**Radio-driven brick car**

**Who and why**
- An online toy brand sells construction sets to families with children from 8 up.
- They want a first powered set: a four-wheeled car of studded bricks with a lamp in front. The child builds it, drives it by radio and takes it apart again.
- Parcels get dropped, and dead motors and snapped parts come back as returns.

**Goals**
- 20,000 sets a year.
- Built car within 125 x 90 x 60 mm with its leads on, and within 140 g.
- 0.08 to 0.15 m/s, so a child can catch it before the table's edge.
- Turns round inside a 150 mm circle.
- 20 minutes of play on a charge, from the brand's 5 V micro USB cable.
- The lamp shines ahead, and its colours are chosen by hand.
- The child can see what drives the car.
- The battery and lamp units also pass power without a lead, when stacked or set nose to nose.

**Abuse**
- 50 N pressed down on a unit while the car stands on its wheels.
- A wheel held fast does no damage.
- Any lead, plugged in either way round, does no harm.
- After a 1 m drop bricks may part, but closed units stay closed.
- Indoor use on smooth floors and tables.

**Must fit the brand's bricks**
- Pitch 8 mm; studs 4.9 x 1.7 mm; plates 3.2 mm and bricks 9.6 mm high.
- Cross holes 4.9 mm, 5.8 mm above a brick's base, with a 6.2 x 0.8 mm recess at each end.
- Cross-shaped axles, nominally 4.8 mm.

**Safety**
- EN 71-1 and EN 62115. The cell cannot be reached without a tool.

**Maker**
- A plastic toy moulder with a small electronics bench.
- Its moulds hold 0.01 mm on a fit, but a 16 mm spacing scatters by 0.1 mm either way.
- It has no plastic welding.

The designer's answer:

**What the floor asks, and what the child asks**

At the 140 g limit each side of the car carries 0.69 N. With friction of 0.9 and wheels of about 15 mm radius, the tyres slip at 0.69 x 0.9 x 0.015 = 0.009 N m a side. Under the car's own weight the floor can ask no more than that. The hard loads come from the child: 50 N on a unit, and a wheel held fast.

**Turning inside 150 mm**

A steered front axle with 30 degrees of lock on a 48 mm wheelbase turns about a point 83 mm to the side of the car's centre line. Its front corner then sweeps a circle of about 260 mm. Driving the left and right wheels separately turns the car about its own middle. The lamp's corner, 61 mm ahead and 14 mm out, sweeps about 125 mm. So there are two motors, no steering, and separate half axles left and right.

**Two motors in 90 mm of width**

An N20 gearmotor is up to 26 mm long, so its brick takes 4 studs, 31.8 mm. Two such bricks end to end, with a gear and a 14 mm wheel outside each, come to about 108 mm. I lay them across the car one behind the other, facing opposite ways. The left drive is then the right one turned half round, with the same pieces. The car is 79.8 mm wide over its axles.

**Gears that keep to the brick grid**

Two 10-stud beams carry the axles in cross holes 24 mm apart. Module 1 gears of 24 teeth mesh at exactly that distance. The middle one is an idler, so both wheels of a side turn the same way.

An 8-tooth pinion needs 16 mm to the idler. With the motor's output on the cross-hole height the distance is 15.1 mm. I raise the output by 1.1 mm, which gives 16.04 mm and lifts the gearmotor clear of the studs below.

The motor gives 200 rpm. Driving a 30.4 mm wheel directly, that is 0.32 m/s, which is too fast. Through 3:1 it is 67 rpm, or 0.106 m/s. Rated torque at the wheels is 0.012 x 3 x 0.7 = 0.025 N m a side, against 0.009 at slip.

The gears stay in view, as the brief wants. They also stay unguarded, and hang 15.2 - 12.8 = 2.4 mm above the floor.

**Half axles under 50 N**

The axles run dry in the ABS beams. An inner bush and the gear outside hold each one endwise. The tyre's middle is 15.8 mm from the hole's edge.

A press on the battery unit 4 mm off centre falls behind the rear axle, so until the tail touches the floor the rear wheels take all of it, and the nearer one 28.2 N. The cross section's modulus is about 7.2 mm³, so the stress is 28.2 x 15.8 / 7.2 = 62 MPa. Acetal yields at about 65. Over the outer row of studs it is 35 N and 76 MPa, which is too much for it. The wheel axles are therefore PA66 with 30% glass, which holds over 110 MPa even when damp. All four are, as the lamp hangs ahead of the front pair.

The building order spares them too, and puts all units on before the wheels. The car then stands on its gears, with a lever of 4.9 mm.

**A motor brick with no room for screws**

The brick is 13.4 mm wide inside and the gearmotor 12.2 mm with its dust sleeve. The 0.6 mm left on each side takes no screw, and welding is ruled out. Four loops of the hood snap over barbs on the tray instead, and the brick can be opened again. Both halves are clear PC, so the motor shows.

An acetal collar joins the 3 mm D shaft to a short cross axle that carries the pinion. Its neck runs in the end wall, which backs up the gearbox against the pinion's side load.

A small board under the roof carries the plug's pins and a resettable fuse that holds 0.25 A and opens at 0.5 A. A stalled motor draws 0.71 A.

**One base for battery and lamp**

Both units are 4 x 4 studs and share one PC base, so one mould makes 40,000 a year. Four screws from below close each unit, which keeps the cell and the magnets behind a tool.

Two of these screws run up into steel posts. A post is 4.8 mm thick and enters a stacked unit like a stud. It stands 2.0 mm above the unit's top, and the screw head in the unit above lies 1.9 mm up, so the two touch. For nose-to-nose contact a plated steel strip wraps each of those corners, with its face on the grid line. It clips on a ring magnet under the same post, and the magnets pull two units together.

The 150 mAh pouch cell is taped under the battery cover's roof. The control board below it holds the radio, an H-bridge for each of the three plugs and a 100 mA charger that works only with the power switch off.

**Hanging the lamp on the front**

Laid flat on the deck, the lamp would shine at the ceiling. It stands upright against two cross bricks with a plate between them instead. Two acetal pins, 16 mm apart, snap into the upper brick, and their studs press into the lamp's base.

Two mouldings that each scatter by 0.1 mm either way can differ by 0.1 + 0.1 = 0.2 mm. A shank tight in its 4.9 mm hole could not follow that, and one of 4.75 mm would take up only 0.15 mm. I make it 4.9 - 0.2 = 4.7 mm. Only two sprung arms near the barbs touch the hole.

**Fits that come from the mould**

At these volumes every plastic piece that the shop makes is injection moulded:
- **ABS** for bricks, plates, bushes, rims and the two covers. Plates leave 4.86 mm for a 4.9 mm stud, or 4.84 mm if they are one stud wide. Brick walls have 0.5 degrees of draft, and slides form the cross holes.
- **Acetal** for the idler and motor axles, gears, collars and pins, with a PA6 pinion. Cross bores clear the axle except at two sprung jaws, so parts slide on by hand and stay put.
- **PA66 with 30% glass** for the wheel axles.
- **TPE** for the tyres, stretched over the rims.

The posts are cold-headed, and the strips and the lead's clips are stamped. Gearmotors, cell, switches, lamp, magnets, screws and plugs are bought.

**Leads a child can plug in wrongly**

Three two-pin plugs stand in the battery unit's nose. Two leads loop to the tails of the motor bricks, and a coiled one runs forward to clips on the lamp's posts. A reversed plug only reverses a motor. The lamp board has a MOSFET bridge, so either polarity lights it. Its three slide switches choose the colours.

**Building and mending**

The factory delivers the motor, battery and lamp units closed. The child threads axles, bushes and gears through the beams, joins the beams with plates, and adds the deck and the front bricks. The units follow, then pinions, wheels and leads. A gearmotor is reached by unsnapping its brick, the cell by four screws.

**Check against the brief**

- Volume: 20,000 sets suits moulding, with shared moulds for bases and drives.
- Size: met, 109 x 80 x about 54 mm over the leads.
- Mass: met on an estimate of 118 g, to be weighed.
- Speed: met at the cell's nominal 3.7 V, with 0.106 m/s at 200 rpm. A full cell, at 4.2 V, and a nearly empty one, against the lower limit of 0.08, are to be tested.
- Turning circle: met, about 125 mm.
- Play time: to be tested. At a mean of 0.4 A, 150 mAh lasts 22 minutes.
- Micro USB charging: not shown yet. The socket suits the cable, but its mouth lies 1.0 mm behind the wall's outer face, so how far the cable's plug goes in is to be tested. If it stops short, the socket must move outward.
- Lamp ahead, colours by hand: met.
- Visible drive: met.
- Power without a lead: to be tested. Stacked contact relies on 0.1 mm of overlap, and a unit goes on top of the battery unit only with its plugs out, because they stand 5.3 mm above its roof.
- 50 N press: met by the axles under the battery unit, but open for the parts round them. Over its outer studs a rear axle reaches 34.7 x 15.8 / 7.2 = 76 MPa, near its middle 62, and the glass-filled axle holds over 110. The outer edge of its 6.2 mm long hole then bears at least 34.7 x (15.8 + 6.2) / 6.2 = 123 N, on an arm 1.86 mm wide. Whether the ABS crushes there, and whether the 1.5 mm roof over the cell holds, must be worked out before release. A press on the hanging lamp unit or on a motor unit is to be tested. The axles' fit and the wear in the ABS holes are to be tested.
- Held wheel: to be tested. The fuse opens, and until then each stud under the motor brick is pulled with an estimated 2 N of the 4 N it holds.
- Leads either way round: met at the motors and the lamp. The lamp's lead clipped to the battery unit's own live posts is to be tested, and so is a motor lead with both its plugs in the battery unit.
- 1 m drop: to be tested, above all on the snapped motor bricks.
- Smooth floors: met, with 2.4 mm under the gears. Carpet will stop the car.
- Brick fit: met by the sizes. The motor bricks have no cross holes, because one in their side would be 1.2 + 0.6 = 1.8 mm deep, against 7.8 mm through a brick, and could not hold a pin. The battery unit's grip, an estimated 70 N to lift off, is to be tested with children.
- Safety: missed at the open gears. The cell needs a tool, as asked, and the rest of EN 71-1 and EN 62115 is to be tested. A clear guard on each side must shut fingers and hair out of the gears and pinion, and leave them in view. There are only 2.0 mm between the gears' teeth and the tyres, and 2.4 mm above the floor. The guard's shape in that room, and its hold on the beams, have to be worked out.

**Bare gears**

The model that follows has no guards yet. They hold up its release, because the moulds are cut from it.

design.py (build123d, millimetres) builds the pieces and their assembly, and ends with product, the parts list, where each made piece names the folder of its shop programs. Its other words: bodies: what moves as one, the first standing still; joins: how the copies of a body hold; joints: a tree, each at 0 in the pose drawn; holds_by: the pair that keeps a setting, or hand, or load; couples: gears, screws, belts and cables; rolls: how it runs on the floor; cables: drawn only; order: each copy with the way it comes from, and how far; show: about six seconds of the product at work; along: threaded on before the wire is fixed; yearly: how many are made in a year; spec: the ratings, loads, sizes and flows of such a product; drives: what moves each axis. Part 1 of 2:

FILE: design.py
import functools
import math

from build123d import *


# ---------------------------------------------------------------- studded brick standard; its fits need moulds that hold 0.01
PITCH = 8
GAP = 0.1  # each side of a brick stands back from the grid
PLATE_H = 3.2
BRICK_H = 9.6
STUD_D = 4.9
STUD_H = 1.7
STUD_EDGE = 0.25
STUD_BORE = 3  # 3.2 would leave too thin a wall
SOCKET_D = 4.86  # what walls, tubes and pins leave for a stud: 0.02 tight at each contact
NARROW_SOCKET_D = 4.84  # a part one stud wide has no tubes, and its walls give more
BASE_SOCKET_D = 4.88  # a block's ribbed base is stiffer, and has 52 contacts
WALL = (PITCH - SOCKET_D) / 2 - GAP
ROOF = 1.1
TUBE_D = 6.9  # with four flats where the studs touch
TUBE_BORE = SOCKET_D
UNDER_PIN_D = PITCH - NARROW_SOCKET_D
RIB = 1.2
HOLE_D = 4.9  # cross hole
HOLE_Z = 5.8
RECESS_D = 6.2
RECESS_H = 0.8
BARREL_D = 6.8  # round a cross hole, inside the brick
GATE_DIMPLE_D = 1.4
GATE_DIMPLE_H = 0.3
DRAFT = 0.5

# ---------------------------------------------------------------- cross axle standard
AXLE_D = 4.78
AXLE_ARM = 1.86
AXLE_END = 0.5
CROSS_D = 4.9  # a cross bore clears the axle's flanks and two of its crests
CROSS_ARM = 1.92
JAW_D = 4.72  # two jaws spring on the other crests: a part slides along with 3 to 17 N
STIFF_JAW_D = 4.75  # in the rim and the bevel gear
SOFT_JAW_D = 4.69  # in the thin-walled pinion
HUB_L = PITCH - 2 * GAP

# ---------------------------------------------------------------- chassis
BEAM_STUDS = 10
CAR_STUDS = 4
DECK_STUDS = 8
TYRE_D = 30.4
AXLE_Z = TYRE_D / 2
WHEEL_X = 3 * PITCH
BEAM_X = -PITCH
BEAM_Y = 1.5 * PITCH
BEAM_Z = AXLE_Z - HOLE_Z
TIE_Z = BEAM_Z - PLATE_H
DECK_Z = BEAM_Z + BRICK_H
BLOCK_Z = DECK_Z + PLATE_H
DECK_X = -2 * PITCH
REAR_TIE_X = -5 * PITCH
FRONT_TIE_X = 4 * PITCH
FILL_PLATE_X = 2.5 * PITCH
STEP_PLATE_X = 3.5 * PITCH
BULKHEAD_X = 4.5 * PITCH
PIN_Y = PITCH
PIN_Z = BLOCK_Z + HOLE_Z
PIN_D = 4.7  # it floats in the cross hole, so that two pins find two tubes of one block
PIN_FLARE_D = 4.96  # over the arms, which flare toward the barbs and spring on the hole's far edge
PIN_FLARE_L = 1.5
PIN_BORE = 3
PIN_SLIT = 2.2  # leaves arms that go in at about 20 N and let go at about 35 N
PIN_SLIT_L = 6
PIN_BARB = 0.4
PIN_BARB_PLAY = 0.1
PIN_RAMPS = (0.25, 0.55)  # the barb's back and its lead-in
PIN_COLLAR_D = 6
PIN_COLLAR_H = RECESS_H  # flush, so that the lamp block is pushed home and bears on the bulkhead
PIN_SHANK_L = HUB_L - 2 * RECESS_H
PIN_L = PIN_SHANK_L + PIN_BARB_PLAY + sum(PIN_RAMPS)
PIN_X = BULKHEAD_X + HUB_L / 2 - RECESS_H

# ---------------------------------------------------------------- gears, module 1
MODULE = 1
PRESSURE_ANGLE = 20
BACKLASH = 0.2
GEAR_TEETH = 24
GEAR_TIP_D = 25.6
GEAR_ROOT_D = 21.5
GEAR_FACE = 3.8
GEAR_RIM_D = 17.6
GEAR_WEB = 1.2
GEAR_BOSS_D = 6.6
GEAR_SMALL_HOLE_D = 1.6
GEAR_SMALL_HOLE_R = 7.4
GEAR_SLIT = 1.2  # through the hub, between two of the small holes
GEAR_Y = 2.5 * PITCH
PINION_TEETH = 8
PINION_TIP_D = 9.8
PINION_ROOT_D = 6
PINION_FACE = 4.2
PINION_L = 5.8
BEVEL_TEETH = 12
BEVEL_D = 12.8
BEVEL_FACE_D = 10.4
BEVEL_H = 3.6
BEVEL_BACK = 0.9
BEVEL_GAP_R = (5.6, 3.6)  # where a tooth gap ends, at the back and at the face
BEVEL_GAP_W = (1.2, 2.4)  # its width at the outside
BEVEL_SLIT = 1
BEVEL_SLIT_L = 6
BEVEL_Y = GEAR_Y + HUB_L / 2
BUSH_D = 7.2
BUSH_WAIST_D = 6.8
BUSH_FLANGE = 1.4
BUSH_Y = PITCH / 2
WHEEL_AXLE_L = 5 * PITCH - 2 * GAP
IDLER_AXLE_L = 4 * PITCH - 2 * GAP

# ---------------------------------------------------------------- wheels
WHEEL_W = 14
WHEEL_Y = GEAR_Y + HUB_L / 2 + WHEEL_W / 2
RIM_D = 17.8
RIM_BORE = 14.6
RIM_LAND_D = 19  # holds the beads apart
RIM_WEB_Z = 3.2
RIM_WEB = 1.3
RIM_HUB_D = 9.6
RIM_MOON_D = 7.4
RIM_JAW = 4
RIM_HOLES = 6
RIM_HOLE_D = 1.9
RIM_HOLE_R = 5.85
TYRE_BEAD = 2.3
TYRE_STRETCH = 0.4
TYRE_ROOM_D = 24
TYRE_SHOULDER_D = 28.6
TYRE_CROWN_W = 10
TYRE_RING_D = 22.4  # raised ring on the side wall
TYRE_RING_H = 0.15
TYRE_GROOVES = 20
TYRE_GROOVE_W = 2
TYRE_GROOVE_H = 1.3
TYRE_NOTCH_D = 26.2
TYRE_BAND = 2

# ---------------------------------------------------------------- gearmotor N20
N20_W = 12
N20_H = 10
N20_GEARS = 9
N20_CAN = 15
N20_CAP = 1.5  # the plastic end of the can
N20_PLATE = 0.8
N20_MID_PLATE = 5.6
N20_SHAFT_D = 3
N20_FLAT = 2.5
N20_SHAFT_L = 3.1  # ordered cut down from 9.3
N20_BOSS_D = 3.9
N20_BOSS_H = 0.6
N20_BEARING_D = 5
N20_TAG_X = 3.65
N20_TAIL = 1.5  # rear bearing and solder tags
N20_HOLE_D = 1.6  # M1.6, unused here
N20_HOLE_PITCH = 9
N20_FILM = 0.1  # the dust sleeve round the gearbox

# ---------------------------------------------------------------- motor block: y is its length, the output is at -y
MOTOR_X = PITCH
MOTOR_W = 2 * PITCH - 2 * GAP
MOTOR_L = 4 * PITCH - 2 * GAP
MOTOR_H = 16
MOTOR_WALL = 1.2
TRAY_H = 2.4
TRAY_FLOOR = 1.1
TRAY_POCKET_AF = 5.1
TRAY_POCKET_SIDES = 16
BED_Z = STUD_H + GAP + N20_FILM  # the floor's top, under the gearmotor
OUTPUT_Z = BED_Z + N20_H / 2  # 1.1 above the cross-hole height, so that the pinion meshes at 16 and the gearmotor clears the studs
N20_FACE_Y = -11.3  # the case takes an N20 of the greatest length, 26 over its tags
N20_END_Y = N20_FACE_Y + N20_GEARS + N20_CAN
N20_TOP_Z = OUTPUT_Z + N20_H / 2
CASE_PLAY = 0.1
STOP_H = 4.2
STOP_XS = (5, 2.5)  # inner faces: beside the collar, and under the rear bearing
TONGUE_W = 9.6
OUTPUT_BORE = 7.4
SIDE_RIB_Y = 4.3
WINDOW_Y = -6.8
WINDOW_Z = 13.3
WINDOW_SIZE = (4.4, 2.2)
WINDOW_FRAME = (5.8, 3.2, 0.4)  # the recess round it
CATCH_Y = PITCH  # four loops of the hood snap over barbs on the floor's edge, between the studs
CATCH_W = 4  # leaves a web between its notch and the studs' pockets
CATCH_LEG = 1
CATCH_PLAY = 0.05
BARB = 0.4
CATCH_NOTCH_R = BARB + CASE_PLAY
BARB_H = 1
BARB_LAND = 0.3
VENT_X = 4.6
VENT_Z = 8
VENT_SIZE = (1.4, 4.6)
COLLAR_D = 9.4
COLLAR_NECK_D = 7.2
COLLAR_PLAY = 0.2
COLLAR_FLANGE_Z = 3.05
COLLAR_L = 6.7  # its neck stands 2.1 out of the case, behind the pinion
COLLAR_SOCKET_Z = N20_SHAFT_L + 0.1
COLLAR_BORE_PLAY = 0.04
COLLAR_GRIP = 0.03  # only at a crush rib opposite the flat: it goes on with under 30 N
COLLAR_RIB = 0.8
COLLAR_LEAD = 0.2
RED_AXLE_L = 9.3
MOTOR_BOARD_SIZE = (11, 10, 0.8)
MOTOR_BOARD_PEGS = [(-3.9, -3.2), (3.9, -3.2)]
MOTOR_BOARD_WIRES = [(-4.1, 3.2), (4.1, 3.2)]  # pads on top: the side toward the can is bare
PEG_D = 1.4  # across the corners of a hexagon, which crush in the hole
PEG_LEAD = 0.2
PEG_HOLE_D = 1.2
PEG_BOSS_D = 2.4
WIRE_HOLE_D = 0.8

# ---------------------------------------------------------------- 2.54 mm pin headers and crimp plugs
HEADER_PITCH = 2.54
HEADER_PIN = 0.64
HEADER_BAR_H = 3.3
HEADER_OUT = 6
HEADER_TAIL = 3
HEADER_HOLE_D = 1
PLUG_L = 14
PLUG_PROUD = 5  # out of a motor block
PLUG_PLAY = 0.1
PLUG_WIRE_DEPTH = 5
WIRE_D = 1.6
THIN_WIRE_D = 0.8
SOCKET_Z = MOTOR_H - ROOF - HEADER_PITCH / 2 - PLUG_PLAY
MOTOR_HEADER_Y = MOTOR_L / 2 + PLUG_PROUD - PLUG_L - HEADER_BAR_H
MOTOR_BOARD_Y = MOTOR_HEADER_Y - MOTOR_BOARD_SIZE[1] / 2
MOTOR_BOARD_TOP = SOCKET_Z - HEADER_PIN / 2

# ---------------------------------------------------------------- battery and lamp blocks: the posts are at +x, heights from the underside
BLOCK_W = 4 * PITCH - 2 * GAP
BLOCK_R = PITCH / 2 - GAP
BLOCK_H = 2 * BRICK_H
BLOCK_EDGE = 0.4
CORNER = 1.5 * PITCH
POST_CORNERS = [(CORNER, -CORNER), (CORNER, CORNER)]
PLAIN_CORNERS = [(-CORNER, -CORNER), (-CORNER, CORNER)]
BASE_BOSS_D = 4.7
SCREW_HOLE_D = 2
SCREW_POCKET_D = 3.4
SCREW_SEAT_Z = 3.4
SCREW_HEAD_D = 3.2
POST_SCREW_L = 8
CASE_SCREW_L = 14
WASHER_BORE = 1.7
WASHER_T = 0.2
POST_THREAD = 1.6
POST_THREAD_PITCH = 0.35
POST_THREAD_L = 4.8
POST_DRILL_D = 1.25
POST_DRILL_L = 6
TAPPING_D = 1.7
PILOT_D = 1.35
PILOT_ZS = (12.6, 18)
COVER_BORE = 2.4  # leads a case screw to its pilot
MAGNET_D = 5
MAGNET_BORE = 2
MAGNET_H = 1.5
MAGNET_PLAY = 0.1
BOARD_Z = 6.2
BOARD_T = 1
BOARD_TOP = BOARD_Z + BOARD_T
BOARD_W = 28.4
BOARD_R = BOARD_W / 2 - CORNER
BOARD_HOLE_D = 1.9
SEAT_Z = 13.2  # where a post comes out
POST_D = 4.8  # goes into a brick like a stud, without gripping
POST_TOP = BLOCK_H + 2  # it reaches the post screw's head in a block stacked above
POST_FOOT_AF = 3.1  # a square foot in a square hole keeps it from turning
POST_FOOT_D = 4.2  # over the square's corners
POST_TIP_D = 3
POST_TIP_L = 0.6
POST_FOOT_L = SEAT_Z - BOARD_TOP + 0.15  # longer than its hole, so that the foot always lands on the pad
POST_HOLE_AF = 3.3
POST_HOLE_R = 0.3
POST_GROOVE_Z = 18.8
POST_GROOVE_W = 0.5
POST_GROOVE_D = 4.4
POST_CHAMFER = 0.3
STRIP_T = 0.25
STRIP_W = 2.6
STRIP_BEND_R = 0.25
STRIP_LEG = 1  # its ends turn in this far past the corner's round
STRIP_R = PITCH / 2  # on the grid line, where it meets the strip of the next block
STRIP_WRAP = (124, 160)  # behind the wall each end wraps the magnet between these angles
STRIP_LIP = 0.4
STRIP_GRIP = 0.08  # each end is drawn this far into the magnet
STRIP_PLAY = 0.15
SILL_T = 1  # two ribs on the base close the notches under the switch and the charging socket

BATTERY_X = -4 * PITCH
COVER_ROOF = 1.5
COVER_NOTCH = PITCH
COVER_NOSE_R = 1.5
COVER_BOSS_R = 2.2
POST_BOSS_R = 3.3
LEG_BORE = 3.7
OUTPUT_X = 11.6
OUTPUT_YS = (-4.2, 0, 4.2)
SHROUD_Z = 9.5  # each plug has a shaft that its header closes, so nothing reaches the cell
SHROUD_WALL = 1
LIGHT_PIPE_AT = (6.6, 0)
LIGHT_PIPE_D = 1.6
LIGHT_PIPE_L = 11
LIGHT_PIPE_COLLAR = (2.2, 0.5)
CELL_SIZE = (15, 21.5, 7)
CELL_BOARD_L = 4.5
CELL_AT = (-2.1, 3.3)  # over the ground plane, clear of the antenna along the board's -y edge
CELL_BOARD_H = 3.4
CELL_WIRES = [(1.6, 12), (-0.9, 12), (4.1, 12)]  # plus, minus, thermistor
CELL_LEAD_XS = (-6.7, -5.8, -7.6)  # where they leave the cell
CELL_LOOP_Y = 1
CELL_BEND_R = 2.4
TAPE_SIZE = (12, 15, 0.6)
CELL_Z = BLOCK_H - COVER_ROOF - TAPE_SIZE[2] - CELL_SIZE[2]
USB_Y = -4.6  # micro USB B socket, in the rear wall
USB_SIZE = (5.4, 7.5, 2.5)
USB_MOUTH_X = -14.9
USB_NOTCH_W = 8.2
POWER_AT = (-12.3, 4.8)
POWER_SIZE = (2.6, 6.7, 1.4)
POWER_LEVER = (2.5, 1.3, 0.9)
POWER_TRAVEL = 1.5
POWER_NOTCH_W = 6  # room for a fingernail at both ends

LAMP_X = PIN_X + PIN_COLLAR_H
LAMP_Z = PIN_Z - PITCH
FRAME_H = 9.6
FRAME_DIP_Z = 7.8
FRAME_DIP_L = (12, 16.4)
FRAME_DIP_R = 2
FRAME_LOBE_R = 4.6
FRAME_POST_D = 7.6
FRAME_BLEND = 0.7  # from a lobe up into its post or leg
LED_D = 8
LED_H = 11.8
LED_FLANGE_D = 9
LED_FLANGE_H = 2
LED_PINS = [(0, (k - 1.5) * 1.5) for k in range(4)]
LED_HOLE_D = 0.8
SWITCH_SIZE = (8.5, 3.8, 5)
SWITCH_BASE_H = 1.3
SWITCH_LEVER = (2, 1.8, 2.8)
SWITCH_TRAVEL = 2
SWITCH_PIN_PITCH = 2.5
SWITCH_HOLE_D = 0.9
SWITCHES = [(-0.8, 9, 180), (-10, 0, 270), (-0.8, -9, 180)]  # x, y, turn
LEAD_L = 2.2  # clipped leads, through the board
CLIP_T = 0.25
CLIP_W = 3
CLIP_BORE = POST_D - 0.2
CLIP_WRAP = 275
CLIP_LIP = 0.5
CLIP_FLAT = 0.4
CLIP_BEND_R = 0.9
CLIP_TAIL = 5.5
CLIP_Z = SEAT_Z + 0.3
CLIP_TURNS = (-19, -79)  # far and near clip, about their posts
CLIP_R = (CLIP_BORE + CLIP_T) / 2
CLIP_TAIL_X = CLIP_FLAT + CLIP_BEND_R + CLIP_T / 2
CLIP_TAIL_Y = CLIP_R + CLIP_BEND_R + CLIP_T / 2
SLEEVE_Y = 3.7
SLEEVE_FLAT = (2.4, 3.8, 5)
SLEEVE_D = 2.6
SLEEVE_L = 10.6

# ---------------------------------------------------------------- the gears' phases
RATIO = GEAR_TEETH / PINION_TEETH
IDLER_TURN = 2
WHEEL_TURN = 180 / GEAR_TEETH - IDLER_TURN
MESH_ANGLE = math.degrees(math.atan2(BLOCK_Z + OUTPUT_Z - AXLE_Z, MOTOR_X))
PINION_TURN = MESH_ANGLE - 180 / PINION_TEETH + RATIO * (MESH_ANGLE - IDLER_TURN)

ON = (Align.CENTER, Align.CENTER, Align.MIN)
UNDER = (Align.CENTER, Align.CENTER, Align.MAX)
SLOPE = math.tan(math.radians(DRAFT))


# ================================================================ shared features
@functools.cache
def stud(bore=0):
    with BuildPart() as part:
        Cylinder(STUD_D / 2, STUD_H, align=ON)
        fillet(part.edges().sort_by(Axis.Z)[-1], STUD_EDGE)
        if bore:
            Hole(bore / 2)
    return part.part


def cross_bore(jaws=JAW_D):
    """The jaws are the ends of the arm along x. The other arm is longer, and leaves the hub room to spring."""
    with BuildSketch() as section:
        for turn, d in ((0, jaws), (90, CROSS_D)):
            with BuildSketch(mode=Mode.PRIVATE) as arm:
                Rectangle(2 * d, CROSS_ARM, rotation=turn)
                Circle(d / 2, mode=Mode.INTERSECT)
            add(arm.sketch)
    return section.sketch


def underside(nx, ny, width, length, radius=0, ribs=False, socket=SOCKET_D):
    """The room that takes the studs: inside the walls, round the tubes or pins."""
    wall = (PITCH - socket) / 2 - GAP
    with BuildSketch() as room:
        if radius:
            RectangleRounded(width - 2 * wall, length - 2 * wall, radius - wall)
        else:
            Rectangle(width - 2 * wall, length - 2 * wall)
        if ribs:
            with GridLocations(0, PITCH, 1, ny - 1):
                Rectangle(width, RIB, mode=Mode.SUBTRACT)
            with GridLocations(PITCH, 0, nx - 1, 1):
                Rectangle(RIB, length, mode=Mode.SUBTRACT)
        with GridLocations(PITCH, PITCH, max(nx - 1, 1), ny - 1):
            Circle((TUBE_D if nx > 1 else UNDER_PIN_D) / 2, mode=Mode.SUBTRACT)
            if nx > 1:
                Circle(TUBE_BORE / 2)
        if nx > 1:
            with GridLocations(PITCH, PITCH, nx - 1, ny - 1), PolarLocations(PITCH / math.sqrt(2), 4, 45):
                with Locations((-socket / 4, 0)):
                    Rectangle(socket / 2, socket / 2)
    return room.sketch


def gear_outline(teeth, tip_d, root_d):
    """Involute teeth, radial below the base circle; one tooth points along +x."""
    pressure = math.radians(PRESSURE_ANGLE)
    base = MODULE * teeth / 2 * math.cos(pressure)
    at_base = (math.pi * MODULE - BACKLASH) / (2 * MODULE * teeth) + math.tan(pressure) - pressure
    last = math.sqrt((tip_d / 2 / base) ** 2 - 1)
    flank = [(base * math.hypot(1, roll), at_base - roll + math.atan(roll)) for roll in (0, last / 2, 3 * last / 4, last)]
    step = 2 * math.pi / teeth
    polar = lambda r, angle: (r * math.cos(angle), r * math.sin(angle))
    with BuildSketch() as outline:
        with BuildLine():
            for mid in (k * step for k in range(teeth)):
                for side in (-1, 1):
                    Line(polar(root_d / 2, mid + side * at_base), polar(base, mid + side * at_base))
                    Spline(*[polar(r, mid + side * half) for r, half in flank])
                ThreePointArc(*[polar(tip_d / 2, mid + side * flank[-1][1]) for side in (-1, 0, 1)])
                ThreePointArc(*[polar(root_d / 2, mid + angle) for angle in (at_base, step / 2, step - at_base)])
        make_face()
    return outline.sketch


# ================================================================ plates and bricks
def plate(nx, ny):
    width, length = nx * PITCH - 2 * GAP, ny * PITCH - 2 * GAP
    with BuildPart() as part:
        with BuildSketch():
            Rectangle(width, length)
        extrude(amount=PLATE_H, taper=DRAFT)
        extrude(underside(nx, ny, width, length, socket=SOCKET_D if nx > 1 else NARROW_SOCKET_D), PLATE_H - ROOF, mode=Mode.SUBTRACT)
        with Locations((0, 0, PLATE_H)), GridLocations(PITCH, PITCH, nx, ny):
            add(stud())
    return part.part


def make_deck_plate():
    return plate(DECK_STUDS, CAR_STUDS)


def make_tie_plate():
    return plate(2, CAR_STUDS)


def make_narrow_plate():
    with BuildPart() as part:
        add(plate(1, CAR_STUDS))
        with Locations((0, PITCH / 2, PLATE_H + STUD_H)):
            Hole(GATE_DIMPLE_D / 2, GATE_DIMPLE_H)
    return part.part


def brick_room(studs):
    """The hollow of a holed brick: round the barrels of its holes and the pins under them."""
    height, radius, mouth = BRICK_H - ROOF, BARREL_D / 2, NARROW_SOCKET_D + 2 * STUD_H * SLOPE
    with BuildPart() as room:
        with BuildSketch():
            Rectangle((studs - 1) * PITCH + mouth, mouth)
        extrude(amount=height, taper=DRAFT)
        with BuildSketch(Plane.XZ):
            with Locations((0, HOLE_Z)), GridLocations(PITCH, 0, studs - 1, 1):
                Circle(radius)
                Trapezoid(BARREL_D + 4 * radius * SLOPE, radius, 90 - 2 * DRAFT, rotation=180, align=(Align.CENTER, Align.MAX))
        extrude(amount=PITCH, both=True, mode=Mode.SUBTRACT)
        with GridLocations(PITCH, 0, studs - 1, 1):
            Cylinder(UNDER_PIN_D / 2, HOLE_Z - 2, align=ON, mode=Mode.SUBTRACT)
    return room.part


def holed_brick(studs):
    with BuildPart() as part:
        with BuildSketch():
            Rectangle(studs * PITCH - 2 * GAP, HUB_L)
        extrude(amount=BRICK_H, taper=DRAFT)
        add(brick_room(studs), mode=Mode.SUBTRACT)
        for side in (-1, 1):
            with Locations(Plane((0, side * HUB_L / 2, HOLE_Z), x_dir=(1, 0, 0), z_dir=(0, side, 0))), GridLocations(PITCH, 0, studs - 1, 1):
                CounterBoreHole(HOLE_D / 2, RECESS_D / 2, RECESS_H, HUB_L / 2)
        with Locations((0, 0, BRICK_H)), GridLocations(PITCH, 0, studs, 1):
            add(stud(STUD_BORE))
    return part.part


def make_beam():
    return holed_brick(BEAM_STUDS)


def make_cross_brick():
    return holed_brick(CAR_STUDS)


def make_stud_pin():
    """The collar seats on z = 0 in a cross hole's recess, and the barbs spring out in the far one. The stud goes into a tube of the lamp block."""
    neck = PIN_SHANK_L + PIN_BARB_PLAY
    with BuildPart() as part:
        with BuildSketch(Plane.XY.offset(PIN_FLARE_L - neck)):
            Circle(PIN_D / 2)
        with BuildSketch(Plane.XY.offset(-neck)):
            Ellipse(PIN_FLARE_D / 2, PIN_D / 2)
        with BuildSketch(Plane.XY.offset(-neck - PIN_RAMPS[0])):
            Ellipse(HOLE_D / 2 + PIN_BARB, HOLE_D / 2)
        with BuildSketch(Plane.XY.offset(-PIN_L)):
            Circle(HOLE_D / 2 - 0.1)
        loft(ruled=True)
        Cylinder(PIN_D / 2, neck - PIN_FLARE_L, align=UNDER)
        Cylinder(PIN_COLLAR_D / 2, PIN_COLLAR_H, align=ON)
        with Locations((0, 0, PIN_COLLAR_H)):
            add(stud())
        Hole(PIN_BORE / 2)
        with Locations((0, 0, -PIN_L)):
            Box(PIN_SLIT, PIN_COLLAR_D, PIN_SLIT_L, align=ON, mode=Mode.SUBTRACT)
    return part.part


# ================================================================ axles, gears and wheels: z is the axis and points out of the car
def cross_axle(length):
    with BuildPart() as part:
        Cylinder(AXLE_D / 2, length, align=ON)
        fillet(part.edges().filter_by(GeomType.CIRCLE), AXLE_END)
        with BuildSketch():
            Rectangle(2 * AXLE_D, AXLE_ARM)
            Rectangle(AXLE_ARM, 2 * AXLE_D)
        extrude(amount=length, mode=Mode.INTERSECT)
    return part.part


def make_wheel_axle():
    return cross_axle(WHEEL_AXLE_L)


def make_idler_axle():
    return cross_axle(IDLER_AXLE_L)


def make_motor_axle():
    return cross_axle(RED_AXLE_L)


def make_bush():
    with BuildPart() as part:
        Cylinder(BUSH_WAIST_D / 2, HUB_L)
        with Locations((0, 0, (HUB_L - BUSH_FLANGE) / 2), (0, 0, (BUSH_FLANGE - HUB_L) / 2)):
            Cylinder(BUSH_D / 2, BUSH_FLANGE)
        extrude(cross_bore(), HUB_L, both=True, mode=Mode.SUBTRACT)
    return part.part


def make_gear():
    with BuildPart() as part:
        extrude(gear_outline(GEAR_TEETH, GEAR_TIP_D, GEAR_ROOT_D), GEAR_FACE / 2, both=True)
        Cylinder(GEAR_RIM_D / 2, GEAR_FACE, mode=Mode.SUBTRACT)
        Cylinder(GEAR_RIM_D / 2, GEAR_WEB)
        Cylinder(GEAR_BOSS_D / 2, HUB_L)
        with GridLocations(PITCH, PITCH, 2, 2):
            Cylinder(GEAR_BOSS_D / 2, HUB_L)
            Hole(HOLE_D / 2)
        with PolarLocations(GEAR_SMALL_HOLE_R, 4):
            Hole(GEAR_SMALL_HOLE_D / 2)
        Box(GEAR_SLIT, 2 * GEAR_SMALL_HOLE_R, HUB_L, mode=Mode.SUBTRACT)
        extrude(cross_bore(), HUB_L, both=True, mode=Mode.SUBTRACT)
    return part.part


def make_pinion():
    with BuildPart() as part:
        extrude(gear_outline(PINION_TEETH, PINION_TIP_D, PINION_ROOT_D), PINION_FACE)
        with Locations((0, 0, PINION_FACE)):
            Cylinder(PINION_ROOT_D / 2, PINION_L - PINION_FACE, align=ON)
        extrude(cross_bore(SOFT_JAW_D), PINION_L, mode=Mode.SUBTRACT)
    return part.part


def make_bevel_gear():
    """It meshes with nothing here, and keeps the idler on its axle."""
    outside = BEVEL_D / 2 + 0.2
    with BuildPart() as gap:
        for z, end, width in zip((BEVEL_BACK, BEVEL_H), BEVEL_GAP_R, BEVEL_GAP_W):
            with BuildSketch(Plane.XY.offset(z)):
                with BuildLine():
                    ThreePointArc((end + 0.4, -0.5), (end, 0), (end + 0.4, 0.5))
                    Polyline((end + 0.4, 0.5), (outside, width / 2 + 0.2), (outside, -width / 2 - 0.2), (end + 0.4, -0.5))
                make_face()
        loft(ruled=True)
    with BuildPart() as part:
        with BuildSketch(Plane.XZ):
            Polygon((0, 0), (BEVEL_D / 2, 0), (BEVEL_D / 2, BEVEL_H / 2), (BEVEL_FACE_D / 2, BEVEL_H), (0, BEVEL_H), align=None)
        revolve(axis=Axis.Z)
        with PolarLocations(0, BEVEL_TEETH, 180 / BEVEL_TEETH):
            add(gap.part, mode=Mode.SUBTRACT)
        extrude(cross_bore(STIFF_JAW_D), BEVEL_H, mode=Mode.SUBTRACT)
        Box(BEVEL_SLIT, BEVEL_SLIT_L, BEVEL_H, align=ON, mode=Mode.SUBTRACT)
    return part.part


def make_rim():
    half, land, web = WHEEL_W / 2, WHEEL_W / 2 - TYRE_BEAD, RIM_WEB_Z - RIM_WEB
    bore, hub, foot = RIM_BORE / 2, RIM_HUB_D / 2, RIM_WEB_Z - HUB_L
    lean = 2 * SLOPE
    with BuildPart() as part:
        with BuildSketch(Plane.XZ):
            Polygon((0, foot), (hub - lean * (web - foot), foot), (hub, web), (bore - lean * (half + web), web), (bore, -half), (RIM_D / 2, -half),
                    (RIM_D / 2, -land), (RIM_LAND_D / 2 - lean * land, 0.3 - land), (RIM_LAND_D / 2, 0), (RIM_LAND_D / 2 - lean * land, land - 0.3), (RIM_D / 2, land),
                    (RIM_D / 2, half), (bore, half), (bore - lean * (half - RIM_WEB_Z), RIM_WEB_Z), (0, RIM_WEB_Z), align=None)
        revolve(axis=Axis.Z)
        with PolarLocations(RIM_HOLE_R, RIM_HOLES):
            Hole(RIM_HOLE_D / 2)
        for side in (-1, 1):  # the two half moons, which let the hub's jaws spring
            with BuildSketch(Plane.XY.offset(foot)):
                Circle(RIM_MOON_D / 2)
                with Locations((0, side * (RIM_JAW + RIM_MOON_D) / 2)):
                    Rectangle(RIM_MOON_D, RIM_MOON_D, mode=Mode.INTERSECT)
            extrude(amount=HUB_L, taper=DRAFT, mode=Mode.SUBTRACT)
        extrude(cross_bore(STIFF_JAW_D), WHEEL_W, both=True, mode=Mode.SUBTRACT)
    return part.part


def make_tyre():
    half, crown, top = WHEEL_W / 2, TYRE_CROWN_W / 2, TYRE_D / 2
    bore, bead, side_wall = (RIM_D - TYRE_STRETCH) / 2, WHEEL_W / 2 - TYRE_BEAD, WHEEL_W / 2 - TYRE_RING_H
    with BuildPart() as groove:
        with BuildSketch(Plane.XZ):
            Polygon((top - TYRE_GROOVE_H, TYRE_BAND / 2), (top + 1, TYRE_BAND / 2), (top + 1, half), (TYRE_NOTCH_D / 2, half), (top - TYRE_GROOVE_H - 0.1, crown), align=None)
        extrude(amount=TYRE_GROOVE_W / 2, both=True)
    with BuildPart() as part:
        with BuildSketch(Plane.XZ) as section:
            Polygon((TYRE_ROOM_D / 2, 0), (top, 0), (top - 0.1, crown), (TYRE_SHOULDER_D / 2, side_wall), (TYRE_RING_D / 2, side_wall), (TYRE_RING_D / 2, half),
                    (bore, half), (bore, bead), (TYRE_ROOM_D / 2, bead), align=None)
            fillet(section.vertices().sort_by_distance((TYRE_ROOM_D / 2, bead))[0], 2)
            fillet(section.vertices().sort_by_distance((top, crown))[0], 2)
            mirror(about=Plane.XZ)
        revolve(axis=Axis.Z)
        with PolarLocations(0, TYRE_GROOVES, 2):
            add(groove.part, mode=Mode.SUBTRACT)
        with PolarLocations(0, TYRE_GROOVES, 2 + 180 / TYRE_GROOVES):
            add(groove.part, rotation=(180, 0, 0), mode=Mode.SUBTRACT)
    return part.part


# ================================================================ motor block
def catch_notches():
    """The tray's wall is cut away for the hood's four loops. The corners are round, because the studs keep them in tension."""
    with BuildPart() as notches:
        with BuildSketch():
            with GridLocations(MOTOR_W, 2 * CATCH_Y, 2, 2):
                RectangleRounded(2 * (MOTOR_WALL + CASE_PLAY), CATCH_W + 2 * CASE_PLAY, CATCH_NOTCH_R)
        extrude(amount=TRAY_H)
        with GridLocations(MOTOR_W, 2 * CATCH_Y, 2, 2):
            Box(2 * (WALL + CASE_PLAY), CATCH_W + 2 * CASE_PLAY, BED_Z - TRAY_FLOOR, align=ON)
    return notches.part


def make_motor_tray():
    inner_x, inner_y = MOTOR_W / 2 - MOTOR_WALL - CASE_PLAY, MOTOR_L / 2 - MOTOR_WALL - CASE_PLAY
    under, tip, bed_w = TRAY_H - BARB_H, inner_x + CASE_PLAY + BARB, N20_W + 2 * (N20_FILM + CASE_PLAY)
    room = underside(2, CAR_STUDS, MOTOR_W, MOTOR_L)
    with BuildPart() as barb:
        with BuildSketch(Plane.XZ):
            Polygon((inner_x, under), (tip, under), (tip, under + BARB_LAND), (inner_x, TRAY_H), align=None)
        extrude(amount=CATCH_W / 2 - CATCH_LEG - CASE_PLAY, both=True)
    with BuildPart() as part:
        Box(MOTOR_W, MOTOR_L, TRAY_H, align=ON)
        extrude(room, BED_Z - TRAY_FLOOR, mode=Mode.SUBTRACT)
        with BuildSketch():  # the floor is pierced where studs enter
            with GridLocations(PITCH, PITCH, 2, CAR_STUDS):
                RegularPolygon(TRAY_POCKET_AF / 2, TRAY_POCKET_SIDES, major_radius=False, rotation=180 / TRAY_POCKET_SIDES)
            add(room, mode=Mode.INTERSECT)
            with GridLocations(0, PITCH, 1, CAR_STUDS - 1):
                Circle(TUBE_BORE / 2)
        extrude(amount=TRAY_H, mode=Mode.SUBTRACT)
        with Locations((0, 0, BED_Z)):
            Box(bed_w, MOTOR_L - 2 * WALL, TRAY_H, align=ON, mode=Mode.SUBTRACT)
        with Locations((0, N20_FACE_Y + N20_GEARS / 2, BED_Z - N20_FILM)):
            Box(bed_w, N20_GEARS + 2 * CASE_PLAY, TRAY_H, align=ON, mode=Mode.SUBTRACT)
        add(catch_notches(), mode=Mode.SUBTRACT)
        with GridLocations(0, 2 * CATCH_Y, 1, 2), PolarLocations(0, 2):
            add(barb.part)
        with BuildSketch(Plane.XY.offset(BED_Z)):  # four stops hold the gearmotor endwise and locate the hood
            for x, (y0, y1) in zip(STOP_XS, ((-inner_y, N20_FACE_Y - CASE_PLAY), (N20_END_Y + CASE_PLAY, inner_y))):
                with Locations((0, (y0 + y1) / 2)), GridLocations(inner_x + x, 0, 2, 1):
                    Rectangle(inner_x - x, y1 - y0)
        extrude(amount=STOP_H - BED_Z)
        with BuildSketch(Plane.XY.offset(TRAY_H)):  # the tongue carries the lower half of the collar's bearing
            with Locations((0, (MOTOR_WALL - MOTOR_L) / 2)):
                Rectangle(TONGUE_W, MOTOR_WALL)
        extrude(amount=OUTPUT_Z - TRAY_H, taper=DRAFT)
        with Locations(Location((0, -MOTOR_L / 2, OUTPUT_Z), (90, 0, 0))):
            Hole(OUTPUT_BORE / 2, 2 * MOTOR_WALL)
    return part.part


def hood_slot():
    """The opening for the tray's tongue and the collar."""
    with BuildPart() as slot:
        with BuildSketch(Plane.XZ.offset(MOTOR_L / 2)):
            with Locations((0, TRAY_H)):
                Trapezoid(TONGUE_W + 2 * CASE_PLAY, OUTPUT_Z - TRAY_H, 90 - DRAFT, align=(Align.CENTER, Align.MIN))
            with Locations((0, OUTPUT_Z)):
                Circle(OUTPUT_BORE / 2)
        extrude(amount=1.5 * MOTOR_WALL, both=True)
    return slot.part


def hood_side_openings():
    """Seen along x: a window and the eyes of two catches. There are no cross holes, as the gearmotor leaves no depth for a pin."""
    with BuildSketch(Plane.YZ) as openings:
        with Locations((0, TRAY_H - BARB_H / 2)), GridLocations(2 * CATCH_Y, 0, 2, 1):
            Rectangle(CATCH_W - 2 * CATCH_LEG, BARB_H + 2 * CATCH_PLAY)
        with Locations((WINDOW_Y, WINDOW_Z)):
            Rectangle(*WINDOW_SIZE)
    return openings.sketch


def window_recess(side):
    wide, high, deep = WINDOW_FRAME
    with BuildPart() as recess:
        with Locations((side * (MOTOR_W / 2 - deep + PITCH / 2), WINDOW_Y, WINDOW_Z)):
            Box(PITCH, wide, high)
    return recess.part


def hood_tail_openings():
    """On the tail's face: two vents and the plug's mouth."""
    with BuildSketch(Plane.XZ.offset(-MOTOR_L / 2)) as openings:
        with Locations((0, VENT_Z)), GridLocations(2 * VENT_X, 0, 2, 1):
            SlotOverall(VENT_SIZE[1], VENT_SIZE[0], rotation=90)
        with Locations((0, SOCKET_Z)):
            Rectangle(2 * (HEADER_PITCH + PLUG_PLAY), HEADER_PITCH + 2 * PLUG_PLAY)
    return openings.sketch


def board_peg():
    with BuildPart() as peg:
        for depth, d in ((0, PEG_D), (MOTOR_BOARD_SIZE[2] - PEG_LEAD, PEG_D), (MOTOR_BOARD_SIZE[2], PEG_HOLE_D - 0.1)):
            with BuildSketch(Plane.XY.offset(-depth)):
                RegularPolygon(d / 2, 6)
        loft(ruled=True)
    return peg.part


def catch_loop():
    """On the +x side, before its eye is cut. The inner face is chamfered to ride over the barb and to clear the notch's corners."""
    with BuildPart() as loop:
        with Locations(((MOTOR_W - MOTOR_WALL) / 2, 0, GAP)):
            Box(MOTOR_WALL, CATCH_W, TRAY_H - GAP, align=ON)
        chamfer(loop.faces().sort_by(Axis.X)[0].edges().sort_by(Axis.Z)[:-1], BARB)
    return loop.part


def make_motor_hood():
    ceiling = MOTOR_H - ROOF
    guide_l = N20_END_Y - N20_CAP - MOTOR_HEADER_Y
    with BuildPart() as part:
        with BuildSketch(Plane.XY.offset(TRAY_H)):
            Rectangle(MOTOR_W, MOTOR_L)
        extrude(amount=MOTOR_H - TRAY_H, taper=DRAFT)
        with BuildSketch(Plane.XY.offset(TRAY_H)):
            Rectangle(MOTOR_W - 2 * MOTOR_WALL, MOTOR_L - 2 * MOTOR_WALL)
        extrude(amount=ceiling - TRAY_H, taper=DRAFT, mode=Mode.SUBTRACT)
        add(hood_slot(), mode=Mode.SUBTRACT)
        with GridLocations(0, 2 * CATCH_Y, 1, 2), PolarLocations(0, 2):
            add(catch_loop())
        for side in (-1, 1):
            add(window_recess(side), mode=Mode.SUBTRACT)
            extrude(hood_side_openings(), MOTOR_W, dir=(side, 0, 0), mode=Mode.SUBTRACT)
        extrude(hood_tail_openings(), 1.5 * MOTOR_WALL, dir=(0, -1, 0), mode=Mode.SUBTRACT)
        with BuildSketch(Plane.XY.offset(ceiling)):  # ribs at the gearmotor's sides
            for y, play in ((-SIDE_RIB_Y, CASE_PLAY + 2 * N20_FILM), (SIDE_RIB_Y, 2 * CASE_PLAY)):  # the can varies more than the gearbox
                with Locations((0, y)), GridLocations(N20_W + RIB + play, 0, 2, 1):
                    Rectangle(RIB, RIB)
        extrude(amount=STOP_H - ceiling, taper=DRAFT)
        with BuildSketch(Plane.XY.offset(ceiling)):  # a rib bears on its front plate
            with Locations((0, N20_FACE_Y + N20_PLATE / 2)):
                Rectangle(N20_H, RIB)
        extrude(amount=N20_TOP_Z + N20_FILM - ceiling, taper=DRAFT)
        with BuildSketch(Plane.XY.offset(ceiling)):  # two bear on its can and guide the plug
            with Locations((0, MOTOR_HEADER_Y + guide_l / 2 + 0.2)), GridLocations(2 * (HEADER_PITCH + PLUG_PLAY) + RIB, 0, 2, 1):
                Rectangle(RIB, guide_l)
        extrude(amount=N20_TOP_Z - ceiling, taper=DRAFT)
        with Locations(*[(x, MOTOR_BOARD_Y + y, MOTOR_BOARD_TOP) for x, y in MOTOR_BOARD_PEGS]):
            Cylinder(PEG_BOSS_D / 2, ceiling - MOTOR_BOARD_TOP, align=ON)
            add(board_peg())
        with Locations((0, 0, MOTOR_H)), GridLocations(PITCH, PITCH, 2, CAR_STUDS):
            add(stud())
    return part.part


def make_collar():
    """z = 0 is the gearbox's face. A D bore for the 3 mm shaft, a cross bore for the red axle."""
    bore = (N20_SHAFT_D + COLLAR_BORE_PLAY) / 2
    with BuildPart() as part:
        with Locations((0, 0, COLLAR_PLAY)):
            Cylinder(COLLAR_D / 2, COLLAR_FLANGE_Z - COLLAR_PLAY, align=ON)
        with Locations((0, 0, COLLAR_FLANGE_Z)):
            Cylinder(COLLAR_NECK_D / 2, COLLAR_L - COLLAR_FLANGE_Z, align=ON)
        chamfer([part.edges().sort_by(Axis.Z)[-1], *part.edges().filter_by(GeomType.CIRCLE).sort_by(SortBy.RADIUS)[-2:]], 0.5)
        Cylinder(N20_BOSS_D / 2 + COLLAR_PLAY, N20_BOSS_H + COLLAR_PLAY, align=ON, mode=Mode.SUBTRACT)
        with BuildSketch():
            Circle(bore)
            with Locations((0, N20_FLAT - N20_SHAFT_D / 2)):
                Rectangle(N20_SHAFT_D, N20_SHAFT_D, align=(Align.CENTER, Align.MIN), mode=Mode.SUBTRACT)
            with Locations((0, COLLAR_GRIP - N20_SHAFT_D / 2)):
                Rectangle(COLLAR_RIB, COLLAR_RIB, align=(Align.CENTER, Align.MAX), mode=Mode.SUBTRACT)
        extrude(amount=COLLAR_SOCKET_Z, mode=Mode.SUBTRACT)
        with Locations((0, 0, N20_BOSS_H + COLLAR_PLAY)):
            Cone(bore + COLLAR_LEAD, bore - COLLAR_LEAD, 2 * COLLAR_LEAD, align=ON, mode=Mode.SUBTRACT)
        extrude(Plane.XY.offset(COLLAR_SOCKET_Z) * cross_bore(), COLLAR_L, mode=Mode.SUBTRACT)
    return part.part


def make_motor_board():
    with BuildPart() as part:
        Box(*MOTOR_BOARD_SIZE, align=ON)
        with Locations(*MOTOR_BOARD_PEGS):
            Hole(PEG_HOLE_D / 2)
    return part.part


def can_section():
    with BuildSketch() as section:
        Circle(N20_W / 2)
        Rectangle(N20_W + 1, N20_H, mode=Mode.INTERSECT)
    return section.sketch


def make_gearmotor():
    """The gearbox's face is z = 0, the can lies at -z."""
    with BuildPart() as part:
        with Locations((0, 0, 0), (0, 0, -N20_MID_PLATE), (0, 0, N20_PLATE - N20_GEARS)):
            Box(N20_W, N20_H, N20_PLATE, align=UNDER)
        with Locations((N20_W / 2 - 1.2, 1.2 - N20_H / 2), (1.2 - N20_W / 2, N20_H / 2 - 1.2)):
            Cylinder(1, N20_GEARS, align=UNDER)  # pillars
        with Locations((-2.6, -1.9, -3.4), (2.6, 1.9, -3.4), (-2.6, -1.9, -6.2)):
            Cylinder(2.7, 2.2, align=UNDER)  # middle gears
        Cylinder(N20_BOSS_D / 2, N20_BOSS_H, align=ON)
        Hole(N20_SHAFT_D / 2 + 0.03, 2 * N20_PLATE)
        with GridLocations(N20_HOLE_PITCH, 0, 2, 1):
            Hole(N20_HOLE_D / 2, N20_PLATE)
        extrude(Plane.XY.offset(-N20_GEARS) * can_section(), N20_CAP - N20_CAN)
    return part.part


def make_gearbox_cover():
    """A sleeve of film that closes the gears on all four sides against grit and hair."""
    with BuildPart() as part:
        with BuildSketch():
            Rectangle(N20_W + 2 * N20_FILM, N20_H + 2 * N20_FILM)
            Rectangle(N20_W, N20_H, mode=Mode.SUBTRACT)
        extrude(amount=N20_GEARS, dir=(0, 0, -1))
    return part.part


def make_gearmotor_cap():
    end = -N20_GEARS - N20_CAN
    with BuildPart() as part:
        extrude(Plane.XY.offset(end) * can_section(), N20_CAP)
        with Locations((0, 0, end)):
            Cylinder(N20_BEARING_D / 2, N20_TAIL, align=UNDER)
            with GridLocations(2 * N20_TAG_X, 0, 2, 1):
                Box(0.3, 1.5, N20_TAIL, align=UNDER)  # solder tags
    return part.part


def make_gearmotor_shaft():
    with BuildPart() as part:
        with Locations((0, 0, -N20_PLATE - 0.1)):
            Cylinder(N20_SHAFT_D / 2, N20_SHAFT_L + N20_PLATE + 0.1, align=ON)
        with Locations((0, N20_FLAT - N20_SHAFT_D / 2, N20_BOSS_H + 0.1)):
            Box(N20_SHAFT_D, N20_SHAFT_D, N20_SHAFT_L, align=(Align.CENTER, Align.MIN, Align.MIN), mode=Mode.SUBTRACT)
        with BuildSketch(Plane.XY.offset(-N20_PLATE - 0.1)):
            Circle(3.4)
            with PolarLocations(3.5, 22):
                Rectangle(0.9, 0.5)  # the last gear
        extrude(amount=-2.2)
    return part.part


# ================================================================ battery and lamp blocks
def block_outline(inset=0):
    with BuildSketch() as outline:
        RectangleRounded(BLOCK_W - 2 * inset, BLOCK_W - 2 * inset, BLOCK_R - inset)
    return outline.sketch


def make_block_base():
    with BuildPart() as part:
        extrude(block_outline(), PLATE_H, taper=DRAFT)
        extrude(underside(CAR_STUDS, CAR_STUDS, BLOCK_W, BLOCK_W, BLOCK_R, ribs=True, socket=BASE_SOCKET_D), PLATE_H - ROOF, mode=Mode.SUBTRACT)
        for y, width, high in ((USB_Y, USB_NOTCH_W, USB_SIZE[2]), (POWER_AT[1], POWER_NOTCH_W + SILL_T, POWER_SIZE[2])):
            with Locations((WALL + CASE_PLAY + (SILL_T - BLOCK_W) / 2, y, PLATE_H)):
                Box(SILL_T, width, BOARD_Z - high - CASE_PLAY - PLATE_H, align=ON)
        for corners, top in ((POST_CORNERS, BOARD_Z - MAGNET_H), (PLAIN_CORNERS, BOARD_Z)):
            with Locations((0, 0, PLATE_H)), Locations(*corners):
                Cylinder(BASE_BOSS_D / 2, top - PLATE_H, align=ON)
        with Locations(*POST_CORNERS, *PLAIN_CORNERS):
            for d, top in ((SCREW_POCKET_D, SCREW_SEAT_Z), (SCREW_HOLE_D, BOARD_Z)):  # the heads lie above the studs
                Cone(d / 2 + 1.2 * SLOPE * top, d / 2, top, align=ON, mode=Mode.SUBTRACT)
    return part.part

def strip_notches():
    """The wall is open behind the two corner strips, and hollowed for the magnets."""
    start = CORNER - STRIP_LEG - STRIP_T / 2 - STRIP_PLAY / 2
    size = BLOCK_W / 2 + 1 - start
    with BuildPart() as notches:
        with Locations((start + size / 2, 0, PLATE_H)), GridLocations(0, 2 * start + size, 1, 2):
            Box(size, size, STRIP_W + STRIP_PLAY, align=ON)
        with BuildSketch(Plane.XY.offset(PLATE_H)):
            with Locations(*POST_CORNERS):
                Circle(MAGNET_D / 2 + STRIP_T + MAGNET_PLAY)
        extrude(amount=BOARD_Z - PLATE_H, taper=DRAFT)
    return notches.part


def port_notches():
    """For the charging socket and the power switch."""
    with BuildPart() as notches:
        for y, width in ((USB_Y, USB_NOTCH_W), (POWER_AT[1], POWER_NOTCH_W)):
            with Locations((-BLOCK_W / 2, y, PLATE_H)):
                Box(3 * WALL, width, BOARD_Z - PLATE_H, align=ON)
    return notches.part


def corner_fill(corners, radius, z):
    """A boss that is joined fully to the two walls of its corner, from z up to the roof."""
    with BuildPart() as fill:
        for x, y in corners:
            with BuildSketch(Plane.XY.offset(BLOCK_H)):
                with Locations((x + math.copysign(PITCH, x), y + math.copysign(PITCH, y))):
                    RectangleRounded(2 * (PITCH + radius), 2 * (PITCH + radius), radius)
            extrude(amount=z - BLOCK_H, taper=DRAFT)
    return fill.part


def corner_holes(bore):
    """From the board up: two square holes for the posts' feet, and two bores that core the corners and end in pilots for the case screws."""
    with BuildPart() as holes:
        with BuildSketch(Plane.XY.offset(BOARD_TOP)):
            with Locations(*POST_CORNERS):
                RectangleRounded(POST_HOLE_AF, POST_HOLE_AF, POST_HOLE_R)
        extrude(amount=SEAT_Z - BOARD_TOP, taper=DRAFT)
        for d, low, top in ((bore, BOARD_TOP, PILOT_ZS[0]), (PILOT_D, *PILOT_ZS)):
            with BuildSketch(Plane.XY.offset(low)):
                with Locations(*PLAIN_CORNERS):
                    Circle(d / 2)
            extrude(amount=top - low, taper=DRAFT)
    return holes.part


def cover_room():
    with BuildPart() as room:
        extrude(Plane.XY.offset(PLATE_H) * block_outline(WALL), BLOCK_H - COVER_ROOF - PLATE_H, taper=DRAFT)
        add(corner_fill(POST_CORNERS, CORNER - COVER_NOTCH + WALL, SEAT_Z - COVER_ROOF), mode=Mode.SUBTRACT)
        add(corner_fill(POST_CORNERS, POST_BOSS_R, BOARD_TOP), mode=Mode.SUBTRACT)
        add(corner_fill(PLAIN_CORNERS, COVER_BOSS_R, BOARD_TOP), mode=Mode.SUBTRACT)
        with BuildSketch(Plane.XY.offset(BLOCK_H)):  # the shroud round the plugs fills the nose
            with Locations((OUTPUT_X - HEADER_PITCH - PLUG_PLAY - SHROUD_WALL - BLOCK_H * SLOPE, 0)):
                Rectangle(BLOCK_W / 2, 2 * COVER_NOTCH - WALL, align=(Align.MIN, Align.CENTER))
        extrude(amount=SHROUD_Z - BLOCK_H, taper=DRAFT, mode=Mode.SUBTRACT)
    return room.part


def plug_shafts():
    """They widen toward the headers, which they take in as the board goes home."""
    with BuildPart() as shafts:
        with BuildSketch(Plane.XY.offset(BLOCK_H)):
            with Locations(*[(OUTPUT_X, y) for y in OUTPUT_YS]):
                Rectangle(2 * (HEADER_PITCH + PLUG_PLAY), HEADER_PITCH + 2 * PLUG_PLAY)
        extrude(amount=SHROUD_Z - BLOCK_H, taper=-DRAFT)
    return shafts.part


def make_battery_cover():
    with BuildPart() as part:
        with BuildSketch(Plane.XY.offset(PLATE_H)) as outline:
            add(block_outline())
            with Locations((COVER_NOTCH + PITCH, 0)), GridLocations(0, 2 * (COVER_NOTCH + PITCH), 1, 2):
                RectangleRounded(2 * PITCH, 2 * PITCH, CORNER - COVER_NOTCH, mode=Mode.SUBTRACT)
            fillet([v for v in outline.vertices() if v.X > 0 and max(v.X, abs(v.Y)) > BLOCK_W / 2 - GAP], COVER_NOSE_R)
        extrude(amount=BLOCK_H - PLATE_H, taper=DRAFT)
        fillet(part.faces().sort_by(Axis.Z)[-1].edges(), BLOCK_EDGE)
        extrude(Plane.XY.offset(PLATE_H) * block_outline(), SEAT_Z - PLATE_H, taper=DRAFT)
        add(cover_room(), mode=Mode.SUBTRACT)
        add(strip_notches(), mode=Mode.SUBTRACT)
        add(port_notches(), mode=Mode.SUBTRACT)
        add(corner_holes(COVER_BORE), mode=Mode.SUBTRACT)
        add(plug_shafts(), mode=Mode.SUBTRACT)
        with BuildSketch(Plane.XY.offset(BLOCK_H)):
            with Locations(LIGHT_PIPE_AT):
                Circle(LIGHT_PIPE_D / 2 - 0.02)
        extrude(amount=-COVER_ROOF, mode=Mode.SUBTRACT)
        with Locations((-PITCH / 2, 0, BLOCK_H)), GridLocations(PITCH, PITCH, 3, CAR_STUDS):
            add(stud())
    return part.part


def frame_blends():
    """A cove round the root of each post and leg, as far as its lobe reaches."""
    inner, outer, top = FRAME_POST_D / 2 - GAP, FRAME_POST_D / 2 - GAP + FRAME_BLEND, FRAME_H + 2 * FRAME_BLEND
    with BuildPart() as cove:
        with BuildSketch(Plane.XZ):
            with BuildLine():
                Polyline((inner, top), (0, top), (0, FRAME_H), (outer, FRAME_H))
                RadiusArc((outer, FRAME_H), (inner, top), 4 * FRAME_BLEND)
            make_face()
        revolve(axis=Axis.Z)
    with BuildPart() as blends:
        with Locations(*POST_CORNERS, *PLAIN_CORNERS):
            add(cove.part)
        extrude(Plane.XY.offset(PLATE_H) * block_outline(), BLOCK_H, taper=DRAFT, mode=Mode.INTERSECT)
    return blends.part


def make_lamp_frame():
    flat, wide = FRAME_DIP_L
    with BuildPart() as lobes:  # they bear on the board's corners
        with BuildSketch(Plane.XY.offset(BOARD_TOP)):
            with Locations(*POST_CORNERS, *PLAIN_CORNERS):
                Circle(FRAME_LOBE_R)
        extrude(amount=FRAME_H - BOARD_TOP, taper=2 * DRAFT)
        extrude(block_outline(WALL / 2), FRAME_H, mode=Mode.INTERSECT)
    with BuildPart() as part:
        extrude(Plane.XY.offset(PLATE_H) * block_outline(), FRAME_H - PLATE_H, taper=DRAFT)
        for plane in (Plane.XZ, Plane.YZ):  # each side dips between the corners
            with BuildSketch(plane) as dip:
                Polygon((-flat / 2, FRAME_DIP_Z), (flat / 2, FRAME_DIP_Z), (wide / 2, FRAME_H), (-wide / 2, FRAME_H), align=None)
                fillet(dip.vertices().group_by(Axis.Y)[0], FRAME_DIP_R)
            extrude(amount=BLOCK_W, both=True, mode=Mode.SUBTRACT)
        extrude(Plane.XY.offset(PLATE_H) * block_outline(WALL), FRAME_H - PLATE_H, taper=DRAFT, mode=Mode.SUBTRACT)
        add(lobes.part)
        add(frame_blends())
        for corners, top in ((POST_CORNERS, SEAT_Z), (PLAIN_CORNERS, BLOCK_H)):
            with Locations((0, 0, FRAME_H)), Locations(*corners):
                Cone(FRAME_POST_D / 2, FRAME_POST_D / 2 - SLOPE * (top - FRAME_H), top - FRAME_H, align=ON)
            fillet(part.edges().group_by(Axis.Z)[-1], BLOCK_EDGE)
        with Locations((0, 0, BLOCK_H)), Locations(*PLAIN_CORNERS):
            add(stud())
        add(strip_notches(), mode=Mode.SUBTRACT)
        add(corner_holes(LEG_BORE), mode=Mode.SUBTRACT)
    return part.part


def block_board(holes):
    with BuildPart() as part:
        with BuildSketch():
            RectangleRounded(BOARD_W, BOARD_W, BOARD_R)
        extrude(amount=BOARD_T)
        for d, places in [(BOARD_HOLE_D, POST_CORNERS + PLAIN_CORNERS), *holes]:
            with Locations(*places):
                Hole(d / 2)
    return part.part


def switch_pins(x, y, turn):
    return [(x + k * SWITCH_PIN_PITCH * math.cos(math.radians(turn)), y + k * SWITCH_PIN_PITCH * math.sin(math.radians(turn))) for k in (-1, 0, 1)]


def make_control_board():
    # The socket's legs, the switch's pegs and the vias have their holes in the layout only
    pins = [(OUTPUT_X + side * HEADER_PITCH / 2, y) for y in OUTPUT_YS for side in (-1, 1)]
    return block_board([(HEADER_HOLE_D, pins), (WIRE_HOLE_D, CELL_WIRES)])


def make_lamp_board():
    return block_board([(LED_HOLE_D, LED_PINS), (SWITCH_HOLE_D, [pin for place in SWITCHES for pin in switch_pins(*place)])])


def make_post():
    """Its foot stands on the board's ring pad at z = 0; the shoulder stands just clear of the cover and keeps that side from lifting."""
    with BuildPart() as part:
        Cone(POST_TIP_D / 2, POST_FOOT_D / 2, POST_TIP_L, align=ON)
        with Locations((0, 0, POST_TIP_L)):
            Cylinder(POST_FOOT_D / 2, POST_FOOT_L - POST_TIP_L, align=ON)
        Box(POST_FOOT_AF, POST_FOOT_AF, POST_FOOT_L, align=ON, mode=Mode.INTERSECT)
        with Locations((0, 0, POST_FOOT_L)):
            Cylinder(POST_D / 2, POST_TOP - BOARD_TOP - POST_FOOT_L, align=ON)
        chamfer(part.edges().sort_by(Axis.Z)[-1], POST_CHAMFER)
        with BuildSketch(Plane.XY.offset(POST_GROOVE_Z - BOARD_TOP)):
            Circle(POST_D)
            Circle(POST_GROOVE_D / 2, mode=Mode.SUBTRACT)
        extrude(amount=POST_GROOVE_W, mode=Mode.SUBTRACT)
        Cylinder(POST_THREAD / 2, POST_THREAD_L, align=ON, mode=Mode.SUBTRACT)
        Cylinder(POST_DRILL_D / 2, POST_DRILL_L, align=ON, mode=Mode.SUBTRACT)
    return part.part


def strip_end():
    """One end of a corner strip, along its middle: the wrap's radius, where the wrap starts, the knee before it, and the knee's angle."""
    radius, start = (MAGNET_D + STRIP_T) / 2 - STRIP_GRIP, math.radians(STRIP_WRAP[0])
    x, y = radius * math.cos(start), radius * math.sin(start)
    return radius, (x, y), (-STRIP_LEG, y + (x + STRIP_LEG) / math.tan(start)), 180 - STRIP_WRAP[0]


def make_corner_strip():
    """The origin is the corner's centre. The ends turn in behind the wall and clip round the magnet."""
    out, small = STRIP_R - STRIP_T / 2, STRIP_BEND_R + STRIP_T / 2
    radius, start, knee, _ = strip_end()
    end, wrap = [start, knee, (-STRIP_LEG, out), (0, out)], STRIP_WRAP[1] - STRIP_WRAP[0]
    with BuildPart() as part:
        with BuildSketch():
            with BuildLine():
                for first, way in ((STRIP_WRAP[0], 1), (90 - STRIP_WRAP[0], -1)):
                    jaw = CenterArc((0, 0), radius, first, way * wrap)
                    PolarLine(jaw @ 1, STRIP_LIP, direction=jaw % 1)
                FilletPolyline(*end, radius=small)
                CenterArc((0, 0), out, 0, 90)
                FilletPolyline(*[(y, x) for x, y in end], radius=small)
            trace(line_width=STRIP_T)
        extrude(amount=STRIP_W, dir=(0, 0, 1))
    return part.part


def make_post_clip():
    """An open ring, drawn free, that springs on a post. The wire is soldered to its tail, under the sleeve."""
    with BuildPart() as part:
        with BuildSketch():
            with BuildLine():
                ring = CenterArc((0, 0), CLIP_R, 90, CLIP_WRAP)
                PolarLine(ring @ 1, CLIP_LIP, direction=ring % 1)
                FilletPolyline((0, CLIP_R), (CLIP_TAIL_X, CLIP_R), (CLIP_TAIL_X, CLIP_TAIL_Y + CLIP_TAIL), radius=CLIP_BEND_R + CLIP_T / 2)
            trace(line_width=CLIP_T)
        extrude(amount=CLIP_W, dir=(0, 0, 1))
    return part.part
